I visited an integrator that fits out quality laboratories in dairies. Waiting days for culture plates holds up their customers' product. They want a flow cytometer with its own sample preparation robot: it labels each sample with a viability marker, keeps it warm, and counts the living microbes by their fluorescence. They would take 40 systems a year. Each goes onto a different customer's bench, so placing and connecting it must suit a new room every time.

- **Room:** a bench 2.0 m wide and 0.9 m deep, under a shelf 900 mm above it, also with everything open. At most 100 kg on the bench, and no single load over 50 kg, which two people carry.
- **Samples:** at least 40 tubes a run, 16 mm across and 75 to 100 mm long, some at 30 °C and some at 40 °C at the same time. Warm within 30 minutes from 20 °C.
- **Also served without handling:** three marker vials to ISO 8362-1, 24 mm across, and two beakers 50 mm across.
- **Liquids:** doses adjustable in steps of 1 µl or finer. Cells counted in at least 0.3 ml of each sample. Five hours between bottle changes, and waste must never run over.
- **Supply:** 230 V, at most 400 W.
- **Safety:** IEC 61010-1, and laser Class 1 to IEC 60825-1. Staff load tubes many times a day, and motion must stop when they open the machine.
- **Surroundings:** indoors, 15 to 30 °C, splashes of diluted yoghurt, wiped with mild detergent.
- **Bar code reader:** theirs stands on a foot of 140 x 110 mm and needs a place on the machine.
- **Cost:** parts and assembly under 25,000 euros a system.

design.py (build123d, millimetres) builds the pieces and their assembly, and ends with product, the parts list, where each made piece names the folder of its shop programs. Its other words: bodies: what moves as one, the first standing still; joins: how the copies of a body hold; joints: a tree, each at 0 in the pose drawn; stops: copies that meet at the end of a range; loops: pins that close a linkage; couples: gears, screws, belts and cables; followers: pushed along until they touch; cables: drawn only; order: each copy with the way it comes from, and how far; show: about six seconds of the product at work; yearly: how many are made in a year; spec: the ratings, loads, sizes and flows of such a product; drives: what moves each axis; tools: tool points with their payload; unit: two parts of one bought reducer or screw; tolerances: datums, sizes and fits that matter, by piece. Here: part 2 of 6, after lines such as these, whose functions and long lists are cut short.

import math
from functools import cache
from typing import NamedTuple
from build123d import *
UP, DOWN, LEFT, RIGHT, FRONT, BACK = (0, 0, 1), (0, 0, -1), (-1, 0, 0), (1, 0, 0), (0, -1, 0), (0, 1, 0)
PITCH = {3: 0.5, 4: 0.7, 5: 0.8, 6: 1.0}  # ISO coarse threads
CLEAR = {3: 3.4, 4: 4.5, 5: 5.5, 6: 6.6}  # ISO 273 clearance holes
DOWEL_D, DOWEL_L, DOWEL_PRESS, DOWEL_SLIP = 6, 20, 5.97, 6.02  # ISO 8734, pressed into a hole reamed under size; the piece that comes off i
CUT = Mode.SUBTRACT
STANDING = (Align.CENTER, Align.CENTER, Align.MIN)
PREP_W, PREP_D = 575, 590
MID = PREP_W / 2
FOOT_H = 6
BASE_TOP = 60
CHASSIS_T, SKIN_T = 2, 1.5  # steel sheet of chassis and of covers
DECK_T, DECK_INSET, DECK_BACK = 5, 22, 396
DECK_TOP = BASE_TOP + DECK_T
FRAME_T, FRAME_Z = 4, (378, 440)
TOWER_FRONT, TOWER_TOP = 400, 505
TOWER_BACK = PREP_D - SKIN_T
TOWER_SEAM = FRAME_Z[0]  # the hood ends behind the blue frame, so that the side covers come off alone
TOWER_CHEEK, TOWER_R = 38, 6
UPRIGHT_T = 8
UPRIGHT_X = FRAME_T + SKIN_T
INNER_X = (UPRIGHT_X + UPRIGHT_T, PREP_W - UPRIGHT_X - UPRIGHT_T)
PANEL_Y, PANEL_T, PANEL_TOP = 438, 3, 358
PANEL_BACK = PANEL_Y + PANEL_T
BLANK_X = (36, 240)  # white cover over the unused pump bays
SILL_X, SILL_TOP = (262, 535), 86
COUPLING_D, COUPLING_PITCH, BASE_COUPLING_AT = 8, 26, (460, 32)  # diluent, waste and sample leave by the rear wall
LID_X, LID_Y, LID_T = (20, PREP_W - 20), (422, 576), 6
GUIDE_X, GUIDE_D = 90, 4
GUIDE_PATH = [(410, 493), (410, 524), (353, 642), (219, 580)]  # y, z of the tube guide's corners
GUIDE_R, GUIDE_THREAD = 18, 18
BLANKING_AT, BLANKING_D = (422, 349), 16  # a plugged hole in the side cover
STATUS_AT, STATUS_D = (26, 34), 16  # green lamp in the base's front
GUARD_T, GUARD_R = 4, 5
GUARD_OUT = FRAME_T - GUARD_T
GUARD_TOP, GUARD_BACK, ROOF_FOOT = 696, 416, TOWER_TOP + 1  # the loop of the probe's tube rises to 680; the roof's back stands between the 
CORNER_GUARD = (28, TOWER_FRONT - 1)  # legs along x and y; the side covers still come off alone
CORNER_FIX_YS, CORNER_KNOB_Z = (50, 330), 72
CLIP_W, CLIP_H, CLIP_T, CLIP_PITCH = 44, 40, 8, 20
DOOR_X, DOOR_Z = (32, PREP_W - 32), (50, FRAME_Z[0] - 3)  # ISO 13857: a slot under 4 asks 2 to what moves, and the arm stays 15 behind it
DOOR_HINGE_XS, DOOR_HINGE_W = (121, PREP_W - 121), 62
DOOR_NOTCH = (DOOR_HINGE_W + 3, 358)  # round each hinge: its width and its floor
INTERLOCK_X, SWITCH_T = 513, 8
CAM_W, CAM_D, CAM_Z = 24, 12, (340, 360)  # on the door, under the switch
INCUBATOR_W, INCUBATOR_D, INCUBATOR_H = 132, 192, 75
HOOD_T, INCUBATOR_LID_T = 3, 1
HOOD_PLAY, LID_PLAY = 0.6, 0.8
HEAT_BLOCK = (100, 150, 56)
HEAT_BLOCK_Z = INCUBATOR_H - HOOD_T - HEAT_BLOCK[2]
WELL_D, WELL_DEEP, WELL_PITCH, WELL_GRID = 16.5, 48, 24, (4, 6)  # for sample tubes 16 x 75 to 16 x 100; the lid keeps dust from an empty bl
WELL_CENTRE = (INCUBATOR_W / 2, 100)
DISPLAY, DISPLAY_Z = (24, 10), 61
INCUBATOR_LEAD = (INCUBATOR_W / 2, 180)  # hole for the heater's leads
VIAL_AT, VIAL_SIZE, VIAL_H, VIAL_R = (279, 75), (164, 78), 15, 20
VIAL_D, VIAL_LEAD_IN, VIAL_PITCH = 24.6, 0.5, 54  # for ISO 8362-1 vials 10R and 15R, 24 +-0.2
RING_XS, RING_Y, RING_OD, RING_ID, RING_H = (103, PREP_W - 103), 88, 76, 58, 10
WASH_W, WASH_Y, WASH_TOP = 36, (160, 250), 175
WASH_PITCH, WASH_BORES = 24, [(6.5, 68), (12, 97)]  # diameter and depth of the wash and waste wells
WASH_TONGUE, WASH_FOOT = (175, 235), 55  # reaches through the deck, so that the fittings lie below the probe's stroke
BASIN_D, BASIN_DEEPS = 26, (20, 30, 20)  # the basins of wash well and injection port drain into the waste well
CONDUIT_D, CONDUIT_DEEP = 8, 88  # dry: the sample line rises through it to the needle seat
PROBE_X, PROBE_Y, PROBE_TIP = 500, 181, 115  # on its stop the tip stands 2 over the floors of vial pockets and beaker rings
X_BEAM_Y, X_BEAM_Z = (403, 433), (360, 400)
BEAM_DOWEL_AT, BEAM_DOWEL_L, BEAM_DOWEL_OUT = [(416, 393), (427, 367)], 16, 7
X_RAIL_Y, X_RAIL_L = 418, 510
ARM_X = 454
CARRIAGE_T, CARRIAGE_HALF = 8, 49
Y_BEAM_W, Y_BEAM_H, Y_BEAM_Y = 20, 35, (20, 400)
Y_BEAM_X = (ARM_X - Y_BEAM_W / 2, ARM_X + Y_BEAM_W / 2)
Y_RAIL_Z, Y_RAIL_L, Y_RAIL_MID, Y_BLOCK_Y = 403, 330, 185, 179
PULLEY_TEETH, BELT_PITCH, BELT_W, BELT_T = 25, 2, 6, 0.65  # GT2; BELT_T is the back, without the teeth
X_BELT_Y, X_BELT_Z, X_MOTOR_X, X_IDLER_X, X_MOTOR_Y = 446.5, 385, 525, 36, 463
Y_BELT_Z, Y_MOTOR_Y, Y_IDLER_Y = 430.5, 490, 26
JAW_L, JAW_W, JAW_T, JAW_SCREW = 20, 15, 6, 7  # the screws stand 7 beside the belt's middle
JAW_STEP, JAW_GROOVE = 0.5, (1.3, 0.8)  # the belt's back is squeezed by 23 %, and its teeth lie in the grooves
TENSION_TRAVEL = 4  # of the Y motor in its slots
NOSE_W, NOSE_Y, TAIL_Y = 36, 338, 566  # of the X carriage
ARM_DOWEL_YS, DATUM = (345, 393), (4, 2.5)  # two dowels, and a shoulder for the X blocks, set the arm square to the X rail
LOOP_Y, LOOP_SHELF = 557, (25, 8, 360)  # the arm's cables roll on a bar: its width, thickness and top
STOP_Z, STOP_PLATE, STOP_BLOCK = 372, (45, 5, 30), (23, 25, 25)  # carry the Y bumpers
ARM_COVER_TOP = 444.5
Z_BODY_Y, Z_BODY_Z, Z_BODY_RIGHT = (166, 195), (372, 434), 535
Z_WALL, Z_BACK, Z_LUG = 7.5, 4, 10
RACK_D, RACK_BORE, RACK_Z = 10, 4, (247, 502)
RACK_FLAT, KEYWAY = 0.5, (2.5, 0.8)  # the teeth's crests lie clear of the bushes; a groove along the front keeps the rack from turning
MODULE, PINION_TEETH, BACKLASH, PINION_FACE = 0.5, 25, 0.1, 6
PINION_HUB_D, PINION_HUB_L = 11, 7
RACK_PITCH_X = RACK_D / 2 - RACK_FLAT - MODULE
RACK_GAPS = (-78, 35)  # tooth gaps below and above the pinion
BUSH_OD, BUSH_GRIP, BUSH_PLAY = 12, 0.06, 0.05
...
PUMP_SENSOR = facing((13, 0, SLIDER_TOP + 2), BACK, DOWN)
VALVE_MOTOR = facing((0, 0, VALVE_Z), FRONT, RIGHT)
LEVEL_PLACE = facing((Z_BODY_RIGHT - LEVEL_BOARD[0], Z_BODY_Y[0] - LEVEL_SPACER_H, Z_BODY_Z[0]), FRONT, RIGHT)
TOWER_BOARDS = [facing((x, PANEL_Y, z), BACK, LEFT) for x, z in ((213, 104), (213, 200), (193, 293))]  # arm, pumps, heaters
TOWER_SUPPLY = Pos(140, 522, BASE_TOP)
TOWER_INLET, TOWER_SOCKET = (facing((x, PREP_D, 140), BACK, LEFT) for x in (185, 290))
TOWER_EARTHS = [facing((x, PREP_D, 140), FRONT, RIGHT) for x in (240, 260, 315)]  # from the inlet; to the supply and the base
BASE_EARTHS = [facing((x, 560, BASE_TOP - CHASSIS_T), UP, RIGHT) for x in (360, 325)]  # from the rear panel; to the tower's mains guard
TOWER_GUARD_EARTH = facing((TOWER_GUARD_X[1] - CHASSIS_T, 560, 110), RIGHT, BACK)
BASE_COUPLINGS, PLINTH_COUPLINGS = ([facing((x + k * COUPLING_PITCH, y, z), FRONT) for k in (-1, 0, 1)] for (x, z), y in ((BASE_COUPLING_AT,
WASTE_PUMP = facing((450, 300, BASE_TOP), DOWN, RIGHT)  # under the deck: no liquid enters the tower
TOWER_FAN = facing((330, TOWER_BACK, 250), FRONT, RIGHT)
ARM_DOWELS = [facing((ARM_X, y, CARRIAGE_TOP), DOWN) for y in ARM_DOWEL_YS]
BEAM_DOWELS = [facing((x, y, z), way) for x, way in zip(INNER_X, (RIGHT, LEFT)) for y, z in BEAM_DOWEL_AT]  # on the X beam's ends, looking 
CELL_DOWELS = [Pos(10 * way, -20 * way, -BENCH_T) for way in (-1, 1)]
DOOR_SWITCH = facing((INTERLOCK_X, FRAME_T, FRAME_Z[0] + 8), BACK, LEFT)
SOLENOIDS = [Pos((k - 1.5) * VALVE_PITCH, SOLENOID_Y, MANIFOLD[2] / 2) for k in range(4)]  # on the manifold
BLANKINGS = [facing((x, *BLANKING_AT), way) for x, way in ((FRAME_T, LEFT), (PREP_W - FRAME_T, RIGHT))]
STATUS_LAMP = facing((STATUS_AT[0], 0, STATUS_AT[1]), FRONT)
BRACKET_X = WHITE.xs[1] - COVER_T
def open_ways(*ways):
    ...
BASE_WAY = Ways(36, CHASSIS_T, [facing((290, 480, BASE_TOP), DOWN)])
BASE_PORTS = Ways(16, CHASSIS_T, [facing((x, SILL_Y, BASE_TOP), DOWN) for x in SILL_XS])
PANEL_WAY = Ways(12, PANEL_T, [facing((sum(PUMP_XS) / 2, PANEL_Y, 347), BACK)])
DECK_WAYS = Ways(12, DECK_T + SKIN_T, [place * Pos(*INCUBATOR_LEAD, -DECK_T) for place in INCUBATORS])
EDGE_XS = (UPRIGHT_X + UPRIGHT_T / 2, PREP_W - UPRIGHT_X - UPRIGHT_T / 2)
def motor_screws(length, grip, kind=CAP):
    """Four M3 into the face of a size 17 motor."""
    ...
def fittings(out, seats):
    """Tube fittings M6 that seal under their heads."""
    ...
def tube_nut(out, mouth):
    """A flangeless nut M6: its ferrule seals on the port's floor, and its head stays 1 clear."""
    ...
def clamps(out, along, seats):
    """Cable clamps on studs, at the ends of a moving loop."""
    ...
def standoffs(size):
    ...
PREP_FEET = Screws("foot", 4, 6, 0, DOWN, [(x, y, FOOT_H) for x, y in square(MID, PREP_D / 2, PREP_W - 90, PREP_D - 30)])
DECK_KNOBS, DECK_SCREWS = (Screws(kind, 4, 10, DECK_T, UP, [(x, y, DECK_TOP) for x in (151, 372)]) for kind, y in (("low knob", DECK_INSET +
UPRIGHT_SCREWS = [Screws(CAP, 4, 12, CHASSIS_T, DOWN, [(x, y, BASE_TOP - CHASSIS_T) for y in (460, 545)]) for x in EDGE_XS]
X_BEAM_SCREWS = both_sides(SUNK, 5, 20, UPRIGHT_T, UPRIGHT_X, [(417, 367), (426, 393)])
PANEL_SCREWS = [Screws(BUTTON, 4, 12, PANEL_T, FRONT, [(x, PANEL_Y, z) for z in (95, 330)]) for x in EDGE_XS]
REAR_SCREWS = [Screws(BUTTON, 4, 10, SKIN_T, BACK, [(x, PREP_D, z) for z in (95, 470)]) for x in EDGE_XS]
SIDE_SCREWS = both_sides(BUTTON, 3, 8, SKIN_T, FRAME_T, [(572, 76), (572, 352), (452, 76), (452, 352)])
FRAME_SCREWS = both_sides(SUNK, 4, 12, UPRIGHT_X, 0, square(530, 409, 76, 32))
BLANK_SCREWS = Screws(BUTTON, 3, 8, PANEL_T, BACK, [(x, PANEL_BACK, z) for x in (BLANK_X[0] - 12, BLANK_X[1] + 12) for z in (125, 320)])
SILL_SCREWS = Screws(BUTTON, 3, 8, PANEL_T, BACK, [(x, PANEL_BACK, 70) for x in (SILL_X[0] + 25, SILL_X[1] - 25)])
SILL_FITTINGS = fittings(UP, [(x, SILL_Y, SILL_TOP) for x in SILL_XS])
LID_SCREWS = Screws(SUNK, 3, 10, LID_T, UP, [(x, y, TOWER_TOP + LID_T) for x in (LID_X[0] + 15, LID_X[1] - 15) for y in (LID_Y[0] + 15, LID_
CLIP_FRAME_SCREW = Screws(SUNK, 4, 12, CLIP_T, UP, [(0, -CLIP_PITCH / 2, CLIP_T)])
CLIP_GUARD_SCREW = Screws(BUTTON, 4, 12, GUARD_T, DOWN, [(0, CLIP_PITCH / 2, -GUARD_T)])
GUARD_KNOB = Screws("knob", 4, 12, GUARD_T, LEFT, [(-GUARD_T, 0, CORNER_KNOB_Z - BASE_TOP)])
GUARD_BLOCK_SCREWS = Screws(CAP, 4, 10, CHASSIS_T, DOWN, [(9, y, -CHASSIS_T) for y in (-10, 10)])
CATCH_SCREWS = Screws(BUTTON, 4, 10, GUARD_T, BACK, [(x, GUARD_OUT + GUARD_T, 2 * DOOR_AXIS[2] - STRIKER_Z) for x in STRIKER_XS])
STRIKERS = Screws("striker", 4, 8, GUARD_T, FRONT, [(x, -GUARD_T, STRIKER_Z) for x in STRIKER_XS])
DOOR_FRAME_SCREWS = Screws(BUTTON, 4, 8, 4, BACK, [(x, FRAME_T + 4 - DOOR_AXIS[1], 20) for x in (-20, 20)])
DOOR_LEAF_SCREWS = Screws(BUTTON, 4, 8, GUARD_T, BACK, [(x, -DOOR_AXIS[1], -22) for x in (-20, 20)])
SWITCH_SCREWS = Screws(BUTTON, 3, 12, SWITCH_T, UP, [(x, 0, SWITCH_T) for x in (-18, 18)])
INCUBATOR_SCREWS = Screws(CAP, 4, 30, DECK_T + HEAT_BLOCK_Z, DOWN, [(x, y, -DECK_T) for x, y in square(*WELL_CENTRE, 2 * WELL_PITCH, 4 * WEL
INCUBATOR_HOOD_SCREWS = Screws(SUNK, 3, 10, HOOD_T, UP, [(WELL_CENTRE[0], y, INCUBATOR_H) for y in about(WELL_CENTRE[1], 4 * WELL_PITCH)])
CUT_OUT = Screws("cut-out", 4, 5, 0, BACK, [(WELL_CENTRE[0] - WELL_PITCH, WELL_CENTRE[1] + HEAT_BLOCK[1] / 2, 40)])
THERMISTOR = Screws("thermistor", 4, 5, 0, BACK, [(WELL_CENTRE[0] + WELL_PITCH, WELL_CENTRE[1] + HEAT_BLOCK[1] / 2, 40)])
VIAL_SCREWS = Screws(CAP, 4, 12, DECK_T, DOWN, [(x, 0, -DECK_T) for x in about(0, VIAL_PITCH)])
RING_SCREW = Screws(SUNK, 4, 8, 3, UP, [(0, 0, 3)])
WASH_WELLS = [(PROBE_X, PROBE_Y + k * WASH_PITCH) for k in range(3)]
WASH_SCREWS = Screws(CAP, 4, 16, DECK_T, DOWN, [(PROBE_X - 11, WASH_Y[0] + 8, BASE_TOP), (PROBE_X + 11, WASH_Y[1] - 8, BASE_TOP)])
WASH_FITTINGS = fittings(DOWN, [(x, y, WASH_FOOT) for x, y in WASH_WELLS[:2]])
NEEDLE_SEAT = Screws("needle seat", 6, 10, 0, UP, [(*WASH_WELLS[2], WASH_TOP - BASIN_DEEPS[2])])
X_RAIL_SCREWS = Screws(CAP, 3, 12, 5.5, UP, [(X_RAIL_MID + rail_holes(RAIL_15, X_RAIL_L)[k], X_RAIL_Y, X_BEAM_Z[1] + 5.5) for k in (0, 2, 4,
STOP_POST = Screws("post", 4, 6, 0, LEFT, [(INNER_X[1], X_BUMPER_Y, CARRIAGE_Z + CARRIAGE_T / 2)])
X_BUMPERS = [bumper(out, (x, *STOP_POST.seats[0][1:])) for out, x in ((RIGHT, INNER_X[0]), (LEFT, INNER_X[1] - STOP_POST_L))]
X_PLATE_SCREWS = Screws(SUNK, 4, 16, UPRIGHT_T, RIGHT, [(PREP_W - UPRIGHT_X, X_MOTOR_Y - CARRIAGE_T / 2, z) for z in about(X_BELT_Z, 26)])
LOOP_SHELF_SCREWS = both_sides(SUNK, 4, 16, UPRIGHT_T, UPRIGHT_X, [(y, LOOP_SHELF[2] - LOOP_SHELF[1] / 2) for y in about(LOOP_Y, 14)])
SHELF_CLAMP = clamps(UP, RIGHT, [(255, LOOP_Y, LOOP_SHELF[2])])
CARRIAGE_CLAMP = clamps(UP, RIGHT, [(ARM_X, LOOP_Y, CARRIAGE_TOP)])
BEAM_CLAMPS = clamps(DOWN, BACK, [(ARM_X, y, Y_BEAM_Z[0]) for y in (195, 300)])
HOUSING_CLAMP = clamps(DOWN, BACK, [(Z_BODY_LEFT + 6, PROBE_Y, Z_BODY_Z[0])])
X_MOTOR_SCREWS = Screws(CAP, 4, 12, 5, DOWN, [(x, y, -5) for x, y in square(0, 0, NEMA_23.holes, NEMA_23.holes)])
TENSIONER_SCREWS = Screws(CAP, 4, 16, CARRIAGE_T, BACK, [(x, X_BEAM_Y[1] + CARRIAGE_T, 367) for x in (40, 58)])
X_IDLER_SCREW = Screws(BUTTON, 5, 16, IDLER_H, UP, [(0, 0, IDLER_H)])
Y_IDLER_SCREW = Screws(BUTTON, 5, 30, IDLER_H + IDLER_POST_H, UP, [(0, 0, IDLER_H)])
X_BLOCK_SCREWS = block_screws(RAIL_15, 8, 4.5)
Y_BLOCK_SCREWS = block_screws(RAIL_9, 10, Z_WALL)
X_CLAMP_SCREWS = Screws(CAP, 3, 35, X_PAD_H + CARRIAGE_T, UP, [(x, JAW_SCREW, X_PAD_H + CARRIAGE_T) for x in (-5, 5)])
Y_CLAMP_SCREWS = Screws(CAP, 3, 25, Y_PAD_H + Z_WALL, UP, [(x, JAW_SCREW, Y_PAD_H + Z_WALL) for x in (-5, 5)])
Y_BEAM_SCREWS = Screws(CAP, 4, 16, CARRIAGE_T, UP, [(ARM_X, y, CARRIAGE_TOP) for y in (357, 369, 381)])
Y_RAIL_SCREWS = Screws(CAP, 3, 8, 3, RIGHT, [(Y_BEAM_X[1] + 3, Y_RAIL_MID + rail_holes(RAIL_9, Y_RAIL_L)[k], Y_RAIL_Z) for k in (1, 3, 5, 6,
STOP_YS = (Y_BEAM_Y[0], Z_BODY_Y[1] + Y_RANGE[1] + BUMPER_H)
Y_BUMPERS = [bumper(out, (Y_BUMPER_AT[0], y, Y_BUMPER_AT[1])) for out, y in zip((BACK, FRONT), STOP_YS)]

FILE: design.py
STOP_PLATE_SCREWS = Screws(SUNK, 4, 16, STOP_PLATE[1], FRONT, [(ARM_X, STOP_YS[0] - STOP_PLATE[1], z) for z in (386, 396)])
STOP_BLOCK_SCREWS = Screws(SUNK, 4, 30, STOP_BLOCK[0], RIGHT, [(Y_BEAM_X[1] + STOP_BLOCK[0], y, 390) for y in about(STOP_YS[1] + STOP_BLOCK[1] / 2, 12)])
ARM_COVER_SCREWS = Screws(BUTTON, 3, 8, SKIN_T, LEFT, [(Y_BEAM_X[0] - SKIN_T, y, Y_BEAM_Z[0] + 12) for y in (65, 210, 322)])
Y_MOTOR_SCREWS = motor_screws(12, CARRIAGE_T + 0.5)  # on washers
Z_MOTOR_SCREWS = motor_screws(8, Z_BACK)
SENSOR_SCREW = Screws(BUTTON, 3, 10, 5, UP, [(0, 0, 5)])
BARRIER_SCREW = Screws(BUTTON, 3, 8, 3, DOWN, [(528, 190, Z_BODY_Z[0] - 3)])
LEVEL_SCREWS = Screws(BUTTON, 3, 10, BOARD_T + LEVEL_SPACER_H, UP, [(x, y, BOARD_T) for x, y in LEVEL_HOLES])
FLAG_SCREW = Screws(BUTTON, 3, 8, 1, BACK, [(PROBE_X + 4, PROBE_Y + HOLDER_D / 2 + 1, FLAG_TOP - 11)])
PROBE_NUT = Screws("probe nut", 6, 13, TAG_T, DOWN, [(PROBE_X, PROBE_Y, HOLDER_FOOT - TAG_T)])
HOLDER_SCREW = Screws(BUTTON, 3, 8, (HOLDER_D - RACK_D) / 2, FRONT, [(PROBE_X, PROBE_Y - HOLDER_D / 2, HOLDER_TOP - 5)])
TUBE_GRIP = Screws("tube grip", 5, 6, 0, UP, [(0, 0, RACK_Z[1])])  # takes the pull of the tube's loop
COLLAR_GRUB = Screws(GRUB, 3, (COLLAR_D - RACK_D) // 2, 0, LEFT, [(-COLLAR_D / 2, 0, COLLAR_H / 2)])
PINION_GRUB = Screws(GRUB, 3, 3, 0, RIGHT, [(NEMA_17.shaft / 2 - SHAFT_FLAT + 3, 0, PINION_FACE + PINION_HUB_L / 2)])
X_PULLEY_GRUB, Y_PULLEY_GRUB = (Screws(GRUB, 3, 5, 0, RIGHT, [(nema.shaft / 2 - SHAFT_FLAT + 5, 0, 3.5)]) for nema in (NEMA_23, NEMA_17))

PUMP_SCREWS = Screws(BUTTON, 4, 12, PUMP_T, FRONT, [(0, -PUMP_T, PUMP_PLATE_Z[0] + 7), *[(x, -PUMP_T, PUMP_PLATE_Z[1] - 7) for x in (-12, 12)]])
LOW_SHELF_SCREWS, HIGH_SHELF_SCREWS = (Screws(SUNK, 4, 12, PUMP_T, FRONT, [(x, -PUMP_T, z - SHELF_T / 2) for x in (-8, 8)]) for z in (LOW_SHELF_TOP, HIGH_SHELF_TOP))
SCREW_MOTOR_SCREWS = motor_screws(10, 6)
VALVE_MOTOR_SCREWS = motor_screws(10, PUMP_T, SUNK)
NUT_SCREWS = Screws(CAP, 3, 10, 3.5, UP, [(x, LEAD_SCREW_Y, SLIDER_TOP + 3.5) for x in (-8, 8)])
VALVE_SCREWS = Screws(CAP, 3, 30, VALVE_L, FRONT, [(x, -PUMP_T - VALVE_L, VALVE_Z) for x in (-14.5, 14.5)])
PLUNGER_SCREW = Screws(CAP, 3, 16, SLIDER_ARM[1], DOWN, [(0, SYRINGE_Y, SLIDER_TOP - SLIDER_ARM[1])])
PORT_ANGLE, BYPASS = 40, 90  # a plug joins the syringe to the left, the middle or the right port; in bypass, the middle one to the right one
VALVE_PORTS = [Pos(0, SYRINGE_Y, VALVE_Z) * Rot(0, k * PORT_ANGLE, 0) for k in (-1, 0, 1)]
SYRINGE_PORT = VALVE_PORTS[1] * Rot(0, 180, 0)
VALVE_FITTING = tube_nut(UP, (0, 0, VALVE_D / 2))

SUPPLY_SCREWS = Screws(BUTTON, 4, 6, CHASSIS_T, DOWN, [(x, y, -CHASSIS_T) for x, y in square(0, 0, *SUPPLY_HOLES)])
COMPUTER_SCREWS = Screws(BUTTON, 4, 6, CHASSIS_T, DOWN, [(x, y, -CHASSIS_T) for x, y in square(0, 0, VESA, VESA)])
FAN_GUARD_T = 4
TOWER_FAN_SCREWS, CASE_FAN_SCREWS = (Screws(BUTTON, 4, length, wall + FAN_T, DOWN, [(x, y, -wall) for x, y in square(0, 0, FAN_HOLES, FAN_HOLES)]) for length, wall in ((30, SKIN_T), (35, CHASSIS_T + FAN_GUARD_T)))
MAINS_GUARD_SCREWS = Screws(BUTTON, 4, 8, CHASSIS_T, BACK, [(x, ANALYZER_D, z) for x in (MAINS_GUARD_X[0] + 15, MAINS_GUARD_X[1] - 15) for z in (MAINS_GUARD_Z[0] + 20, MAINS_GUARD_Z[1] - 20)])
TOWER_GUARD_SCREWS = Screws(BUTTON, 4, 8, CHASSIS_T, UP, [(TOWER_GUARD_X[1] + 12, y, BASE_TOP + CHASSIS_T) for y in (542, 578)])
MAINS_CLAMP = clamps(BACK, RIGHT, [(210, TOWER_GUARD_Y[0] + CHASSIS_T, 106)])  # ties live and neutral, so that one that comes loose stays in the guard

PLINTH_FEET = Screws("foot", 4, 6, 0, DOWN, [(x, y, FOOT_H) for x, y in square(ANALYZER_W / 2, ANALYZER_D / 2, ANALYZER_W - 30, ANALYZER_D - 90)])
RIB_SCREWS = Screws(BUTTON, 4, 8, CHASSIS_T, UP, [(-15, y, PLINTH_TOP) for y in (-125, 125)])
SLIDE_RIB_SCREWS = Screws(BUTTON, 4, 5, CHASSIS_T, LEFT, [(-SLIDE_T - CHASSIS_T, y, 0) for y in (-110, 110)])
SLIDE_DRAWER_SCREWS = Screws(BUTTON, 4, 5, SKIN_T, RIGHT, [(SKIN_T, y, 0) for y in (-120, 100)])
CASE_SCREWS = Screws(BUTTON, 4, 8, CHASSIS_T, DOWN, [(x, ANALYZER_D - 16, PLINTH_TOP - CHASSIS_T) for x in (50, 250, 460, 660)])
CASE_TAB_SCREWS = Screws(BUTTON, 4, 8, CHASSIS_T, UP, [(x, y, PLINTH_TOP + CHASSIS_T) for x in (13, ANALYZER_W - 13) for y in (CASE_FRONT + 10, CASE_TAB_BACK - 12)])
CASE_HINGE_SCREWS = Screws(SUNK, 4, 8, HINGE_LEAF_T, UP, [(x, 13, HINGE_LEAF_T - HINGE_LIFT) for x in (-12, 12)])
COVER_HINGE_SCREWS = Screws(SUNK, 4, 8, HINGE_LEAF_T, UP, [(x, -13, HINGE_LEAF_T - HINGE_LIFT) for x in (-12, 12)])
MONITOR_SCREWS = Screws(BUTTON, 4, 8, SKIN_T, DOWN, [(x, y, -MONITOR[2] - SKIN_T) for x, y in square(0, 0, VESA, VESA)])
STRUT_SCREW = Screws(BUTTON, 5, 8, COVER_T, DOWN, [(0, 0, -COVER_T)])
BRACKET_SCREWS = Screws(BUTTON, 4, 8, CHASSIS_T, UP, [(BRACKET_X + 13, y, PLINTH_TOP + CHASSIS_T) for y in about(STRUT_LOW[0], 22)])
ISOLATORS = Screws("isolator", 4, 6, 0, UP, [(x, y, PLINTH_TOP) for x in (BENCH_X[0] + 15, BENCH_X[1] - 15) for y in (BENCH_Y[0] + 15, BENCH_Y[1] - 15)])
BENCH_SCREWS = Screws(CAP, 4, 16, BENCH_T, UP, [(x, y, BENCH_TOP) for x, y, _ in ISOLATORS.seats])


def bench_screws(length, grip, points):
    """Screws from above, through the foot of what stands on the optical plate."""
    return Screws(CAP, 4, length, grip, UP, [(x, y, grip) for x, y in points])


LASER = Pos(LASER_X, CELL_Y, BENCH_TOP)
DETECTOR_BLOCK = Pos(CELL_X, 0, BENCH_TOP)
LASER_SCREWS = bench_screws(16, LASER_FOOT[1], square(0, 0, 100, LASER_FOOT[0] - 10))
POSITIONER_SCREWS = bench_screws(16, POSITIONER_FOOT[1], [(x, 0) for x in about(0, POSITIONER_FOOT[0] - 10)])
CELL_FOOT_SCREWS = bench_screws(20, CELL_FOOT[1], [(-place.position.X, place.position.Y) for place in CELL_DOWELS])
DETECTOR_SCREWS = Screws(CAP, 4, 16, BENCH_T, DOWN, [(0, y, -BENCH_T) for y in (DETECTOR_Y[0] + 12, DETECTOR_Y[1] - 12)])
DETECTOR_COVER_SCREWS = Screws(BUTTON, 3, 8, SKIN_T, UP, [(x, y, DETECTOR_H + SKIN_T) for x, y in ((-16, DETECTOR_Y[0] + 10), (16, DETECTOR_Y[1] - 10))])
CELL_CAP_TOP = CONE_TOP + CELL_GAP + CELL_CAP_H
CELL_CORNERS = square(0, 0, CELL_SCREWS, CELL_SCREWS)
CELL_CAP_SCREWS = Screws(CAP, 3, 40, CELL_GAP + CELL_CAP_H, UP, [(x, y, CELL_CAP_TOP) for x, y in CELL_CORNERS])
CONE_SCREWS = Screws(CAP, 3, 16, CELL_FOOT[1] - 4, DOWN, [(x, y, 4) for x, y in CELL_CORNERS[::3]])
SAMPLE_NUT, SHEATH_NUT = (tube_nut(RIGHT, (CELL_BLOCK / 2, 0, z)) for z in (NEEDLE_Z[0] - 1, CELL_FOOT[1] + 7))
PURGE_NUT, OUTLET_NUT = tube_nut(FRONT, (0, -CELL_BLOCK / 2, CHAMBER_TOP - 2)), tube_nut(UP, (0, 0, CELL_CAP_TOP))
CELL_NUTS = [SAMPLE_NUT, SHEATH_NUT, PURGE_NUT, OUTLET_NUT]
PMT_SCREWS = Screws(CAP, 3, 10, 4, UP, [(x, 0, 4) for x in (-17, 17)])
BEAM_STOP = Screws("beam stop", 4, 6, 0, UP, [(CELL_X + 50, CELL_Y, BENCH_TOP)], RIGHT)
OPTICS_LID_SCREWS = Screws(BUTTON, 3, 8, SKIN_T, FRONT, [(x, BENCH_Y[0] - SKIN_T, BENCH_Z + BENCH_T / 2) for x in (OPTICS_LID_X + 50, BENCH_X[1] - 50)])
FLUID_SCREWS = Screws(BUTTON, 4, 8, CHASSIS_T, DOWN, [(x, FLUID_Y + 26, PLINTH_TOP - CHASSIS_T) for x in (FLUID_X[0] + 25, FLUID_X[1] - 35)])
MANIFOLD_XS = [place.position.X for place in SOLENOIDS]
MANIFOLD_SCREWS = Screws(CAP, 4, 12, CHASSIS_T, BACK, [(x, CHASSIS_T, 7) for x in about(0, 2 * VALVE_PITCH)])
SOLENOID_SCREWS = Screws(CAP, 3, 16, SOLENOID_BASE[2], UP, [(0, y, SOLENOID_BASE[2]) for y in about(0, SOLENOID_HOLES)])
MANIFOLD_FITTINGS = fittings(DOWN, [(x, OUTLET_Y, -MANIFOLD[2] / 2) for x in MANIFOLD_XS])
DRAIN_FITTING, FEED_FITTING = fittings(LEFT, [(-MANIFOLD[0] / 2, GALLERY_Y, 0)]), fittings(FRONT, [(VALVE_PITCH, -MANIFOLD[1], 0)])
PRESSURE_SENSOR = Screws("pressure sensor", 6, 12, 0, RIGHT, [(MANIFOLD[0] / 2, GALLERY_Y, 0)])
SHEATH_PUMP_SCREWS, WASTE_PUMP_SCREWS = (Screws(kind, 4, length, t, DOWN, [(x, 0, -t) for x in (-14, 14)]) for kind, length, t in ((CAP, 8, CHASSIS_T), (SUNK, 12, DECK_T)))
SHEATH_FILTER = Screws("filter", 4, 6, 0, FRONT, [(660, FLUID_Y, 345)], RIGHT)
PULSE_DAMPER = Screws("damper", 4, 6, 0, FRONT, [(625, FLUID_Y, 115)], UP)
IN_LINE, IN_LINE_AXIS = {"filter": (32, 70), "damper": (36, 40)}, 22  # diameter and length of their bodies; their axis over the plate


# ================================================================ base and tower, about the unit's front left corner
@cache
def make_base():
    with BuildPart() as base:
        add(facing((0, PREP_D, BASE_TOP), DOWN, RIGHT) * tray(PREP_W, PREP_D, CHASSIS_T, dict.fromkeys("WESN", BASE_TOP - FOOT_H), "SN"))
        top = (BASE_TOP - CHASSIS_T, BASE_TOP)
        prism("Z", rounded((50, PREP_W - 50), (46, DECK_BACK - 26), 10), top, CUT)  # open under the deck
        open_ways(BASE_WAY, BASE_PORTS)
        clearance(*UPRIGHT_SCREWS, *GUARD_BLOCK_SCREWS.each(GUARD_BLOCKS), SUPPLY_SCREWS.at(TOWER_SUPPLY))
        holes_at(COUPLING_D, CHASSIS_T, *BASE_COUPLINGS)
        holes_at(STUD_D, CHASSIS_T, *BASE_EARTHS)
        bore(STATUS_D, STATUS_LAMP.position, BACK, CHASSIS_T)
        clinched(DECK_KNOBS, DECK_SCREWS, PREP_FEET, TOWER_GUARD_SCREWS, t=CHASSIS_T)
    return base.part


@cache
def make_deck():
    with BuildPart() as deck:
        prism("Z", rounded((DECK_INSET, PREP_W - DECK_INSET), (DECK_INSET, DECK_BACK), 3), (BASE_TOP, DECK_TOP))
        prism("Z", rounded(about(PROBE_X, WASH_W + 2), (WASH_TONGUE[0] - 1, WASH_TONGUE[1] + 1), 1.5), (BASE_TOP, DECK_TOP), CUT)
        open_ways(DECK_WAYS)
        clearance(DECK_KNOBS, DECK_SCREWS, WASH_SCREWS, WASTE_PUMP_SCREWS.at(WASTE_PUMP), VIAL_SCREWS.at(Pos(*VIAL_AT, DECK_TOP)), *INCUBATOR_SCREWS.each(INCUBATORS))
        tapped(*RING_SCREW.each(RINGS), through=DECK_T)
    return deck.part


def upright(side, *extra):
    """A side plate of the tower; side 0 is the left one."""
    xs, nose, top = about(EDGE_XS[side], UPRIGHT_T), TOWER_FRONT + TOWER_R + 3, TOWER_TOP - 7
    with BuildPart() as plate:
        prism("X", [(PANEL_BACK, BASE_TOP), (TOWER_BACK, BASE_TOP), (TOWER_BACK, top, 4), (nose, top, 4), (nose, PANEL_TOP + 1, 2), (PANEL_BACK, PANEL_TOP + 1)], xs)
        prism("X", rounded((470, 560), (110, 340), 15), xs, CUT)
        holes_at(DOWEL_SLIP, UPRIGHT_T, *[facing((xs[0], y, z), RIGHT) for y, z in BEAM_DOWEL_AT])
        clearance(X_BEAM_SCREWS[side], LOOP_SHELF_SCREWS[side], *extra)
        tapped(UPRIGHT_SCREWS[side], PANEL_SCREWS[side], REAR_SCREWS[side])
        tapped(FRAME_SCREWS[side], SIDE_SCREWS[side], (X_BUMPERS[0], STOP_POST)[side], through=UPRIGHT_T)
    return plate.part


@cache
def make_left_upright():
    return upright(0)


@cache
def make_right_upright():
    return upright(1, X_PLATE_SCREWS)


def pump_opening(place, t):
    """The window and the holes for the nuts that take a pump."""
    x, y, z = place.position
    prism("Y", rounded(about(x, PUMP_WINDOW[0]), (z + PUMP_WINDOW[1], z + PUMP_WINDOW[2]), 1.5), (y, y + t), CUT)
    clinched(PUMP_SCREWS.at(place), t=t)


@cache
def make_pump_panel():
    with BuildPart() as panel:
        block((UPRIGHT_X, PREP_W - UPRIGHT_X), (PANEL_Y, PANEL_BACK), (BASE_TOP, PANEL_TOP))
        for place in TOWER_PUMPS:
            pump_opening(place, PANEL_T)
        open_ways(PANEL_WAY)
        clearance(*PANEL_SCREWS, BLANK_SCREWS, SILL_SCREWS)
        clinched(*standoffs(MOTION_BOARD).each(TOWER_BOARDS[:2]), standoffs(LOAD_BOARD).at(TOWER_BOARDS[2]), t=PANEL_T)
    return panel.part


@cache
def make_bay_cover():
    (left, right), front, lip = BLANK_X, TOWER_FRONT + 2, PANEL_Y - SKIN_T
    with BuildPart() as cover:
        folded("Z", [(left - 20, lip), (left, lip), (left, front), (right, front), (right, lip), (right + 20, lip)], SKIN_T, SKIN_T, (BASE_TOP + 0.5, PANEL_TOP))
        clinched(BLANK_SCREWS, t=SKIN_T)
    return cover.part


@cache
def make_sill():
    with BuildPart() as sill:
        folded("X", [(PANEL_Y, BASE_TOP + 0.5), (PANEL_Y, SILL_TOP), (TOWER_FRONT + 8, SILL_TOP), (TOWER_FRONT + 1, BASE_TOP + 1)], SKIN_T, SKIN_T, SILL_X)
        clinched(SILL_SCREWS, t=SKIN_T)
        for seat in SILL_FITTINGS.seats:
            bore(COUPLING_D, seat, DOWN, SKIN_T)
    return sill.part


@cache
def make_left_side_cover():
    with BuildPart() as cover:
        folded("Z", [(FRAME_T, TOWER_BACK), (FRAME_T, TOWER_FRONT), (TOWER_CHEEK, TOWER_FRONT)], SKIN_T, TOWER_R, (BASE_TOP + 0.5, TOWER_SEAM - 0.5))
        bore(BLANKING_D, BLANKINGS[0].position, RIGHT, SKIN_T)
        clearance(SIDE_SCREWS[0])
    return cover.part


@cache
def make_right_side_cover():
    with BuildPart() as cover:
        add(mirror(make_left_side_cover(), Plane.YZ.offset(MID), mode=Mode.PRIVATE))
    return cover.part

@cache
def make_tower_hood():
    side = TOWER_TOP - TOWER_SEAM
    with BuildPart() as hood:
        add(facing((FRAME_T, TOWER_BACK, TOWER_TOP), DOWN, RIGHT) * tray(PREP_W - 2 * FRAME_T, TOWER_BACK - TOWER_FRONT, SKIN_T, {"W": side, "E": side, "N": TOWER_TOP - FRAME_Z[1]}))
        bore(CLEAR[GUIDE_D], (GUIDE_X, GUIDE_PATH[0][0], TOWER_TOP), DOWN, SKIN_T)
        clearance(*[s._replace(kind=CAP) for s in FRAME_SCREWS])
        clinched(LID_SCREWS, t=SKIN_T)
    return hood.part


@cache
def make_tower_lid():
    with BuildPart() as lid:
        prism("Z", rounded(LID_X, LID_Y, 6), (TOWER_TOP, TOWER_TOP + LID_T))
        clearance(LID_SCREWS)
    return lid.part


def mains_openings(inlet, sockets, earths, t):
    """Cut-outs for the mains inlet, the data sockets and the earth studs."""
    x, y, z = inlet.position
    prism("Y", rounded(about(x, INLET_CUT[0]), about(z, INLET_CUT[1]), 1), (y - t, y), CUT)
    for socket in sockets:
        bore(SOCKET_D, socket.position, FRONT, t)
    holes_at(STUD_D, t, *earths)


@cache
def make_rear_panel():
    ys, (x, _, z) = (TOWER_BACK, PREP_D), TOWER_FAN.position
    with BuildPart() as panel:
        prism("Y", rounded((FRAME_T + 0.3, PREP_W - FRAME_T - 0.3), (BASE_TOP + 0.5, TOWER_TOP), 3), ys)
        vents(about(x, 54), about(z, 56), ys, 7)
        vents((400, 520), (110, 170), ys, 11)
        mains_openings(TOWER_INLET, [TOWER_SOCKET], TOWER_EARTHS, SKIN_T)
        clearance(*REAR_SCREWS, TOWER_FAN_SCREWS.at(TOWER_FAN))
    return panel.part


@cache
def make_tower_mains_guard():
    """With rear panel, base and the supply's case it closes the inlet, the mains wires and their terminals in earthed metal."""
    (left, right), (front, back), (low, high) = TOWER_GUARD_X, TOWER_GUARD_Y, TOWER_GUARD_Z
    end, strip, top = TOWER_SUPPLY.position.X + SUPPLY_SIZE[0] / 2, BASE_TOP + SUPPLY_STRIP[1] + 1, BASE_TOP + SUPPLY_SIZE[2] + 1
    with BuildPart() as guard:
        add(facing((right, front, low), BACK, LEFT) * tray(right - left, high - low, CHASSIS_T, dict.fromkeys("WEN", back - front)))
        tongue = end - SUPPLY_STRIP[0] + 1  # it steps over the supply, and reaches down between the terminals
        prism("Y", [(left, low), (end + 1, low), (end + 1, strip, 1), (tongue, strip), (tongue, top, 1), (left, top)], TOWER_GUARD_Y, CUT)
        folded("Y", [(right - CHASSIS_T, low), (right - CHASSIS_T, BASE_TOP), (right + TOWER_GUARD_FOOT, BASE_TOP)], CHASSIS_T, CHASSIS_T, (front + 4 * CHASSIS_T, back))
        holes_at(STUD_D, CHASSIS_T, TOWER_GUARD_EARTH)
        clearance(TOWER_GUARD_SCREWS)
        clinched(MAINS_CLAMP, t=CHASSIS_T)
    return guard.part


@cache
def make_tube_guide():
    with BuildPart() as guide:
        with BuildLine() as path:
            FilletPolyline(*[(GUIDE_X, y, z) for y, z in GUIDE_PATH], radius=GUIDE_R)
        with BuildSketch(Plane((GUIDE_X, *GUIDE_PATH[0]))):
            Circle(GUIDE_D / 2)
        sweep(path=path.wire())
    return guide.part


# ================================================================ blue frame, guards and door
@cache
def make_blue_frame():
    with BuildPart() as frame:
        folded("Z", [(0, PREP_D), (0, 0), (PREP_W, 0), (PREP_W, PREP_D)], FRAME_T, FRAME_T, FRAME_Z)
        clearance(*FRAME_SCREWS)
        tapped(*CLIP_FRAME_SCREW.each(CLIPS), *DOOR_FRAME_SCREWS.each(DOOR_HINGES), SWITCH_SCREWS.at(DOOR_SWITCH), through=FRAME_T)
    return frame.part


@cache
def make_upper_guard():
    left, right = GUARD_OUT, PREP_W - GUARD_OUT
    with BuildPart() as guard:
        folded("Z", [(left, GUARD_BACK), (left, GUARD_OUT), (right, GUARD_OUT), (right, GUARD_BACK)], GUARD_T, GUARD_R, (FRAME_Z[1], GUARD_TOP))
        prism("X", rounded((TOWER_FRONT - 2, GUARD_BACK), (FRAME_Z[1], ROOF_FOOT)), (left, right), CUT)  # for the tower hood
        prism("X", [(GUARD_BACK - 6, GUARD_TOP), (GUARD_BACK, GUARD_TOP - 6), (GUARD_BACK, GUARD_TOP)], (left, right), CUT)  # for the roof's bend
        clearance(*CLIP_GUARD_SCREW.each(UPPER_CLIPS), CATCH_SCREWS)
    return guard.part


@cache
def make_guard_roof():
    """Roof and back in one; the probe's tube and its guide stay inside."""
    back, top = GUARD_BACK + GUARD_T, GUARD_TOP + GUARD_T
    with BuildPart() as roof:
        folded("X", [(back, ROOF_FOOT), (back, top), (GUARD_OUT, top)], GUARD_T, GUARD_R, (GUARD_OUT, PREP_W - GUARD_OUT))
        fillet(roof.edges().filter_by(Axis.Z).group_by(Axis.Y)[0], GUARD_R + GUARD_T)
    return roof.part


@cache
def make_corner_guard():
    """The left one, which closes corner and side; turned over, it serves on the right."""
    with BuildPart() as guard:
        folded("Z", [(GUARD_OUT, CORNER_GUARD[1]), (GUARD_OUT, GUARD_OUT), (CORNER_GUARD[0], GUARD_OUT)], GUARD_T, GUARD_R, (CORNER_KNOB_Z - CLIP_PITCH / 2, FRAME_Z[0]))
        clearance(*CLIP_GUARD_SCREW.each(LOWER_CLIPS[:2]), *GUARD_KNOB.each(GUARD_BLOCKS[:2]))
    return guard.part


@cache
def make_guard_clip():
    with BuildPart() as clip:
        prism("Z", rounded(about(0, CLIP_W), about(0, CLIP_H), 4), (0, CLIP_T))
        clearance(CLIP_FRAME_SCREW)
        tapped(CLIP_GUARD_SCREW, through=CLIP_T)
    return clip.part


@cache
def make_guard_block():
    with BuildPart() as foot:
        prism("Z", rounded((0, 16), about(0, 32), 2), (0, 20))
        tapped(GUARD_BLOCK_SCREWS)
        tapped(GUARD_KNOB, through=16)
    return foot.part


@cache
def make_door():
    (left, right), (low, high), grip = DOOR_X, DOOR_Z, about(MID, GRIP_NOTCH[0])
    with BuildPart() as door:
        prism("Y", [(left, low, 5), (grip[0], low, 3), (grip[0], low + 22, 5), (grip[1], low + 22, 5), (grip[1], low, 3), (right, low, 5), (right, high, 5), (left, high, 5)], (-GUARD_T, 0))
        for x in DOOR_HINGE_XS:
            prism("Y", rounded(about(x, DOOR_NOTCH[0]), (DOOR_NOTCH[1], FRAME_Z[0]), 2), (-GUARD_T, 0), CUT)
        clearance(STRIKERS, *DOOR_LEAF_SCREWS.each(DOOR_HINGES))
    return door.part


@cache
def make_switch_cam():
    with BuildPart() as cam:
        prism("Y", rounded(about(INTERLOCK_X, CAM_W), CAM_Z, 2), (0, CAM_D))
    return cam.part


# ================================================================ deck: incubators, vial holder, rings, wash station
def wells():
    return GridLocations(WELL_PITCH, WELL_PITCH, *WELL_GRID)


@cache
def make_incubator_chassis():
    xs, top = about(INCUBATOR_W / 2, INCUBATOR_W - 2 * (HOOD_T + HOOD_PLAY)), INCUBATOR_H - HOOD_T - HOOD_PLAY
    with BuildPart() as chassis:
        folded("X", [(0, top), (0, 0), (INCUBATOR_D, 0), (INCUBATOR_D, top)], SKIN_T, SKIN_T, xs)
        fillet(chassis.edges().filter_by(Axis.Y).group_by(Axis.Z)[-1], HOOD_T)
        prism("Y", rounded(about(WELL_CENTRE[0], DISPLAY[0]), about(DISPLAY_Z, DISPLAY[1]), 1), (0, SKIN_T), CUT)
        bore(DECK_WAYS.d, (*INCUBATOR_LEAD, 0), UP, SKIN_T)
        clearance(INCUBATOR_SCREWS)
    return chassis.part


@cache
def make_incubator_block():
    top = HEAT_BLOCK_Z + HEAT_BLOCK[2]
    with BuildPart() as heat:
        prism("Z", rounded(about(WELL_CENTRE[0], HEAT_BLOCK[0]), about(WELL_CENTRE[1], HEAT_BLOCK[1]), 3), (HEAT_BLOCK_Z, top))
        with Locations((*WELL_CENTRE, top)), wells():
            Hole(WELL_D / 2, WELL_DEEP)
        tapped(INCUBATOR_SCREWS, INCUBATOR_HOOD_SCREWS)
        tapped(CUT_OUT, THERMISTOR)
    return heat.part


@cache
def make_incubator_hood():
    with BuildPart() as hood:
        folded("Y", [(INCUBATOR_W, 0.5), (INCUBATOR_W, INCUBATOR_H), (0, INCUBATOR_H), (0, 0.5)], HOOD_T, HOOD_T, (0, INCUBATOR_D))
        with Locations((*WELL_CENTRE, INCUBATOR_H)), wells():
            Hole(WELL_D / 2 + 0.25, HOOD_T)
        clearance(INCUBATOR_HOOD_SCREWS)
    return hood.part


@cache
def make_incubator_lid():
    t, skirt = INCUBATOR_LID_T, 20
    left, right, top = -t - LID_PLAY, INCUBATOR_W + t + LID_PLAY, INCUBATOR_H + t
    with BuildPart() as lid:
        folded("Y", [(right, top - skirt), (right, top), (left, top), (left, top - skirt)], t, t, (0, INCUBATOR_D))
    return lid.part


def vial_holes(d, top, depth, lead_in=0):
    for k in (-1, 0, 1):
        bore(d, (k * VIAL_PITCH, 0, top), DOWN, depth, lead_in)


@cache
def make_vial_holder():
    with BuildPart() as holder:
        prism("Z", rounded(about(0, VIAL_SIZE[0]), about(0, VIAL_SIZE[1]), VIAL_R), (0, VIAL_H))
        vial_holes(VIAL_D, VIAL_H, VIAL_H - 3, VIAL_LEAD_IN)
        tapped(VIAL_SCREWS)
    return holder.part


@cache
def make_vial_plate():
    with BuildPart() as plate:
        prism("Z", rounded(about(0, VIAL_SIZE[0]), about(0, VIAL_SIZE[1]), VIAL_R), (VIAL_H, VIAL_H + SKIN_T))
        vial_holes(VIAL_D + 2 * VIAL_LEAD_IN, VIAL_H + SKIN_T, SKIN_T)
    return plate.part


@cache
def make_beaker_ring():
    with BuildPart() as ring:
        rod(RING_OD, (0, 0, 0), UP, RING_H)
        bore(RING_ID, (0, 0, RING_H), DOWN, RING_H - RING_SCREW.grip, 0.5)
        clearance(RING_SCREW)
    return ring.part


@cache
def make_wash_station():
    with BuildPart() as station:
        block(about(PROBE_X, WASH_W), WASH_Y, (DECK_TOP, WASH_TOP))
        block(about(PROBE_X, WASH_W), WASH_TONGUE, (WASH_FOOT, DECK_TOP))
        for (x, y), basin in zip(WASH_WELLS, BASIN_DEEPS):
            bore(BASIN_D, (x, y, WASH_TOP), DOWN, basin)
        for (x, y), (d, deep) in zip(WASH_WELLS, WASH_BORES):
            with Locations(facing((x, y, WASH_TOP), DOWN)):
                add(drill(d, deep), mode=CUT)
            bore(WASH_FITTINGS.d - PITCH[WASH_FITTINGS.d], (x, y, WASH_FOOT), UP, WASH_TOP - WASH_FOOT - deep)  # the tap drill goes on to meet the well
        with Locations((*WASH_WELLS[2], WASH_FOOT)):
            add(drill(CONDUIT_D, CONDUIT_DEEP), mode=CUT)
        tapped(NEEDLE_SEAT, through=thread_depth(NEEDLE_SEAT))
        tapped(WASH_SCREWS)
        tapped(WASH_FITTINGS, through=thread_depth(WASH_FITTINGS))
    return station.part


# ================================================================ X axis
@cache
def make_x_beam():
    with BuildPart() as beam:
        block(INNER_X, X_BEAM_Y, X_BEAM_Z)
        with Locations(*BEAM_DOWELS):
            add(drill(DOWEL_PRESS, BEAM_DOWEL_L - BEAM_DOWEL_OUT + 1.5), mode=CUT)
        tapped(*X_BEAM_SCREWS, X_RAIL_SCREWS, TENSIONER_SCREWS, SENSOR_SCREW.at(X_SENSOR))
    return beam.part


@cache
def make_loop_shelf():
    width, t, top = LOOP_SHELF
    with BuildPart() as bar:
        block(INNER_X, about(LOOP_Y, width), (top - t, top))
        tapped(*LOOP_SHELF_SCREWS)
        tapped(SHELF_CLAMP, through=t)
    return bar.part


@cache
def make_x_motor_plate():
    with BuildPart() as plate:
        block((X_MOTOR_X - 29, INNER_X[1]), (X_MOTOR_Y - CARRIAGE_T, X_MOTOR_Y), about(X_BELT_Z, 58))
        bore(NEMA_23.pilot + 0.1, X_MOTOR.position, FRONT, CARRIAGE_T, 0.5)
        tapped(X_MOTOR_SCREWS.at(X_MOTOR), through=CARRIAGE_T)
        tapped(X_PLATE_SCREWS)
    return plate.part


@cache
def make_tensioner():
    ys = (X_BEAM_Y[1], X_BEAM_Y[1] + CARRIAGE_T)
    with BuildPart() as plate:
        prism("Y", rounded((24, 68), (X_BEAM_Z[0], X_BEAM_Z[1] - 4), 3), ys)
        with BuildSketch(Plane.XZ.offset(-ys[1])):
            with Locations(*[(x, z) for x, _, z in TENSIONER_SCREWS.seats]):
                SlotCenterToCenter(6, 5)
        extrude(amount=CARRIAGE_T, mode=CUT)
        tapped(X_IDLER_SCREW.at(IDLERS[0]), through=CARRIAGE_T)
    return plate.part


@cache
def make_x_carriage():
    def half(way):
        nose, wing, seat, tail = (ARM_X + way * w for w in (NOSE_W / 2, CARRIAGE_HALF, 23, 8))
        return [(nose, NOSE_Y, 2), (nose, TOWER_FRONT, 6.5), (wing, TOWER_FRONT, 2), (wing, 460, 2), (seat, 460, 6.5), (seat, Y_MOTOR_Y + 25, 4), (tail, Y_MOTOR_Y + 25, 6.5), (tail, TAIL_Y, 4)]

    with BuildPart() as carriage:
        prism("Z", half(1) + half(-1)[::-1], (CARRIAGE_Z, CARRIAGE_TOP))
        datum = X_RAIL_Y + RAIL_15.block_w / 2
        block(about(ARM_X, 2 * CARRIAGE_HALF), (datum, datum + DATUM[0]), (CARRIAGE_Z - DATUM[1], CARRIAGE_Z))
        dowel_seats(CARRIAGE_T, *ARM_DOWELS)
        with BuildSketch(Plane(Y_MOTOR)):  # the motor slides back to tighten the belt
            SlotCenterToCenter(TENSION_TRAVEL, NEMA_17.pilot + 0.1, rotation=90)
            with GridLocations(NEMA_17.holes, NEMA_17.holes, 2, 2):
                SlotCenterToCenter(TENSION_TRAVEL, CLEAR[3], rotation=90)
        extrude(amount=CARRIAGE_T, mode=CUT)
        tapped(CARRIAGE_CLAMP, through=CARRIAGE_T)
        clearance(Y_BEAM_SCREWS, X_CLAMP_SCREWS.at(JAWS[0]))
        clearance(*X_BLOCK_SCREWS.each(X_BLOCKS), sunk=CARRIAGE_T)
    return carriage.part


def jaw_span():
    return about(0, JAW_L), (-BELT_W / 2 - 0.5, JAW_W - BELT_W / 2 - 0.5)


@cache
def make_belt_jaw():
    """Squeezes both ends of a belt against its pad, five teeth of each in its grooves."""
    xs, ys = jaw_span()
    with BuildPart() as jaw:
        block(xs, ys, (-JAW_T, 0))
        block(xs, (ys[0], BELT_W / 2 + 1.5), (-JAW_STEP, 0), CUT)
        with BuildSketch(Plane.XY.offset(-JAW_STEP)):
            with Locations((0, -1)), GridLocations(BELT_PITCH, 0, JAW_L // BELT_PITCH, 1):
                SlotOverall(BELT_W + 4, JAW_GROOVE[0], rotation=90)
        extrude(amount=-JAW_GROOVE[1], mode=CUT)
        tapped(X_CLAMP_SCREWS, through=JAW_T)
    return jaw.part


def belt_pad(high, screws):
    with BuildPart() as pad:
        block(*jaw_span(), (0, high))
        clearance(screws)
    return pad.part


@cache
def make_x_belt_pad():
    return belt_pad(X_PAD_H, X_CLAMP_SCREWS)


@cache
def make_y_belt_pad():
    return belt_pad(Y_PAD_H, Y_CLAMP_SCREWS)


# ================================================================ Y and Z axes
@cache
def make_y_beam():
    with BuildPart() as beam:
        block(Y_BEAM_X, Y_BEAM_Y, Y_BEAM_Z)
        with Locations(*[place * Pos(0, 0, CARRIAGE_T) for place in ARM_DOWELS]):
            add(drill(DOWEL_PRESS, DOWEL_L - CARRIAGE_T + 1.5), mode=CUT)
        tapped(Y_BEAM_SCREWS, Y_RAIL_SCREWS, STOP_PLATE_SCREWS, STOP_BLOCK_SCREWS, BEAM_CLAMPS, ARM_COVER_SCREWS, Y_IDLER_SCREW.at(IDLERS[1]), SENSOR_SCREW.at(Y_SENSOR))
    return beam.part


@cache
def make_stop_plate():
    length, t, high = STOP_PLATE
    with BuildPart() as plate:
        block((Y_BEAM_X[0], Y_BEAM_X[0] + length), (STOP_YS[0] - t, STOP_YS[0]), (STOP_Z, STOP_Z + high))
        clearance(STOP_PLATE_SCREWS)
        tapped(Y_BUMPERS[0], through=t)
    return plate.part


@cache
def make_stop_block():
    length, deep, high = STOP_BLOCK
    with BuildPart() as stop:
        block((Y_BEAM_X[1], Y_BEAM_X[1] + length), (STOP_YS[1], STOP_YS[1] + deep), (STOP_Z, STOP_Z + high))
        clearance(STOP_BLOCK_SCREWS)
        tapped(Y_BUMPERS[1])
    return stop.part


@cache
def make_arm_cover():
    left = Y_BEAM_X[0] - SKIN_T
    with BuildPart() as cover:
        folded("Y", [(Y_BEAM_X[1] + 2, ARM_COVER_TOP), (left, ARM_COVER_TOP), (left, Y_BEAM_Z[0])], SKIN_T, SKIN_T, (Y_BEAM_Y[0], TOWER_FRONT - 6))
        prism("X", [(NOSE_Y - 1, Y_BEAM_Z[0]), (TOWER_FRONT, Y_BEAM_Z[0]), (TOWER_FRONT, CARRIAGE_TOP + 1), (NOSE_Y - 1, CARRIAGE_TOP + 1, 1)], (left, Y_BEAM_X[0]), CUT)  # for the carriage's nose
        clearance(ARM_COVER_SCREWS)
    return cover.part


@cache
def make_z_housing():
    wall, (front, back), (low, high) = Z_BODY_LEFT + Z_WALL, Z_BODY_Y, Z_BODY_Z
    with BuildPart() as housing:
        prism("Y", [(Z_BODY_LEFT, low), (Z_BODY_RIGHT, low), (Z_BODY_RIGHT, high), (wall, high), (wall, BOSS_TOP), (Z_BODY_LEFT, BOSS_TOP)], Z_BODY_Y)
        block(about(PROBE_X, BOSS[0]), (front, front + BOSS[1]), (high, BOSS_TOP))
        prism("Y", [(wall, low + Z_LUG, 4.5), (Z_BODY_RIGHT, low + Z_LUG), (Z_BODY_RIGHT, high - Z_LUG), (wall, high - Z_LUG, 4.5)], (front, back - Z_BACK), CUT)
        bore(NEMA_17.pilot + 0.1, Z_MOTOR.position, FRONT, Z_BACK, 0.5)
        for z, way in ((high, DOWN), (low, UP)):
            bore(BUSH_OD, (PROBE_X, PROBE_Y, z), way, Z_LUG, 0.5)
        clearance(Z_MOTOR_SCREWS.at(Z_MOTOR), Y_BLOCK_SCREWS.at(Y_BLOCK), Y_CLAMP_SCREWS.at(JAWS[1]))
        tapped(LEVEL_SCREWS.at(LEVEL_PLACE), HOUSING_CLAMP)
        bore(5, (PROBE_X, front, DRAG_Z), BACK, BOSS[1])  # M5, for the spring plunger
        tapped(BARRIER_SCREW, through=Z_LUG)
    return housing.part


@cache
def make_rack():
    slope, pitch = math.tan(math.radians(20)), math.pi * MODULE
    root, crown = ((math.pi * MODULE + BACKLASH) / 4 + h * slope for h in (-1.25 * MODULE, 1.5 * MODULE))
    with BuildPart() as rack:
        rod(RACK_D, (0, 0, RACK_Z[0]), UP, RACK_Z[1] - RACK_Z[0])
        bore(RACK_BORE, (0, 0, RACK_Z[0]), UP, RACK_Z[1] - RACK_Z[0])
        block((RACK_D / 2 - RACK_FLAT, RACK_D), about(0, RACK_D), RACK_Z, CUT)
        with BuildSketch(Plane.XZ.offset(RACK_D / 2)):
            with Locations((0, sum(KEYWAY_Z) / 2)):
                SlotCenterToCenter(KEYWAY_Z[1] - KEYWAY_Z[0], KEYWAY[0], rotation=90)
        extrude(amount=-KEYWAY[1], mode=CUT)
        gaps = [Y_RAIL_Z + k * pitch for k in range(RACK_GAPS[0], RACK_GAPS[1] + 1)]
        comb = [(RACK_PITCH_X + h * MODULE, z + dz) for z in gaps for h, dz in ((1.5, -crown), (-1.25, -root), (-1.25, root), (1.5, crown))]
        prism("Y", [(RACK_D, comb[0][1]), *comb, (RACK_D, comb[-1][1])], about(0, RACK_D), CUT)
        bore(HOLDER_SCREW.d, (0, 0, HOLDER_SCREW.seats[0][2]), FRONT, RACK_D / 2)
        tapped(TUBE_GRIP)
    return rack.part

@cache
def make_pinion():
    pitch_r, pressure = MODULE * PINION_TEETH / 2, math.radians(20)
    base_r, tip_r, root_r = pitch_r * math.cos(pressure), pitch_r + MODULE, pitch_r - 1.25 * MODULE

    def flank(r, side):
        roll = math.acos(min(base_r / r, 1))
        turn = (math.pi * MODULE - BACKLASH) / 4 / pitch_r + math.tan(pressure) - pressure - math.tan(roll) + roll
        return -r * math.cos(turn), side * r * math.sin(turn)

    with BuildSketch() as tooth:
        with BuildLine():
            for side in (-1, 1):
                Line(flank(root_r - 0.1, side), flank(base_r, side))
                ThreePointArc(*[flank(r, side) for r in (base_r, pitch_r, tip_r)])
            ThreePointArc(flank(tip_r, -1), (-tip_r, 0), flank(tip_r, 1))
            Line(flank(root_r - 0.1, -1), flank(root_r - 0.1, 1))
        make_face()
    with BuildPart() as pinion:
        with BuildSketch():
            Circle(root_r)
            with PolarLocations(0, PINION_TEETH):
                add(tooth.sketch)
        extrude(amount=PINION_FACE)
        rod(PINION_HUB_D, (0, 0, PINION_FACE), UP, PINION_HUB_L)
        bore(NEMA_17.shaft, (0, 0, 0), UP, PINION_FACE + PINION_HUB_L, 0.3)
        bore(PINION_GRUB.d, (0, 0, PINION_GRUB.seats[0][2]), RIGHT, PINION_HUB_D)
    return pinion.part


@cache
def make_stop_collar():
    with BuildPart() as collar:
        rod(COLLAR_D, (0, 0, 0), UP, COLLAR_H)
        bore(RACK_D, (0, 0, COLLAR_H), DOWN, COLLAR_H, 0.5)
        tapped(COLLAR_GRUB, through=COLLAR_D / 2)
    return collar.part


@cache
def make_probe_holder():
    with BuildPart() as holder:
        prism("Z", rounded(about(PROBE_X, HOLDER_W), about(PROBE_Y, HOLDER_D), 2), (HOLDER_FOOT, HOLDER_TOP))
        bore(RACK_D, (PROBE_X, PROBE_Y, HOLDER_TOP), DOWN, HOLDER_TOP - RACK_Z[0], 0.5)
        bore(3.2, (PROBE_X, PROBE_Y, HOLDER_FOOT), UP, HOLDER_H)
        bore(2.5, (PROBE_X, PROBE_Y - HOLDER_D / 2, RACK_Z[0] - 5), BACK, HOLDER_D / 2)  # the tube's end, and a leak, can be seen through it
        tapped(PROBE_NUT, FLAG_SCREW)
        bore(CLEAR[HOLDER_SCREW.d], HOLDER_SCREW.seats[0], BACK, HOLDER_D / 2)
    return holder.part


@cache
def make_probe():
    with BuildPart() as probe:
        Cone(PROBE_TAPER[0] / 2, PROBE_D / 2, PROBE_TAPER[1], align=STANDING)
        rod(PROBE_D, (0, 0, PROBE_TAPER[1]), UP, PROBE_L - PROBE_TAPER[1] - PROBE_HEAD[1])
        rod(PROBE_HEAD[0], (0, 0, PROBE_L), DOWN, PROBE_HEAD[1])
        bore(PROBE_BORE, (0, 0, 0), UP, PROBE_L)
    return probe.part


@cache
def make_home_flag():
    back = PROBE_Y + HOLDER_D / 2
    with BuildPart() as flag:
        prism("Y", rounded((PROBE_X - 6, PROBE_X + 19), (FLAG_TOP - FLAG_H, FLAG_TOP), 1), (back, back + FLAG_SCREW.grip))
        clearance(FLAG_SCREW)
    return flag.part


# ================================================================ syringe pump
@cache
def make_pump_plate():
    slot = rounded(about(0, SLIDER_ARM[0] + 1), (SLIDER_TOP - STROKE - SLIDER_ARM[1] - 4, SLIDER_TOP + 4), 2.5)
    with BuildPart() as plate:
        prism("Y", rounded(about(0, PUMP_W), PUMP_PLATE_Z, 2), (-PUMP_T, 0))
        prism("Y", slot, (-PUMP_T, 0), CUT)
        bore(NEMA_17.pilot + 0.1, VALVE_MOTOR.position, FRONT, PUMP_T)
        clearance(PUMP_SCREWS, LOW_SHELF_SCREWS, HIGH_SHELF_SCREWS, VALVE_MOTOR_SCREWS.at(VALVE_MOTOR))
        tapped(VALVE_SCREWS, SENSOR_SCREW.at(PUMP_SENSOR), through=PUMP_T)
    return plate.part


def shelf(top, screws):
    block(about(0, SHELF_W), (0, SHELF_D), (top - SHELF_T, top))
    tapped(screws)


@cache
def make_bearing_shelf():
    with BuildPart() as plate:
        shelf(LOW_SHELF_TOP, LOW_SHELF_SCREWS)
        bore(SHAFT_SEAT, (0, GUIDE_SHAFT_Y, LOW_SHELF_TOP), DOWN, SHELF_T - 3, 0.5)
        bore(5, (0, GUIDE_SHAFT_Y, LOW_SHELF_TOP), DOWN, SHELF_T)
        bore(BEARING_SEAT, (0, LEAD_SCREW_Y, LOW_SHELF_TOP), DOWN, BEARING[2] + 1, 0.5)
        bore(12, (0, LEAD_SCREW_Y, LOW_SHELF_TOP), DOWN, SHELF_T)
    return plate.part
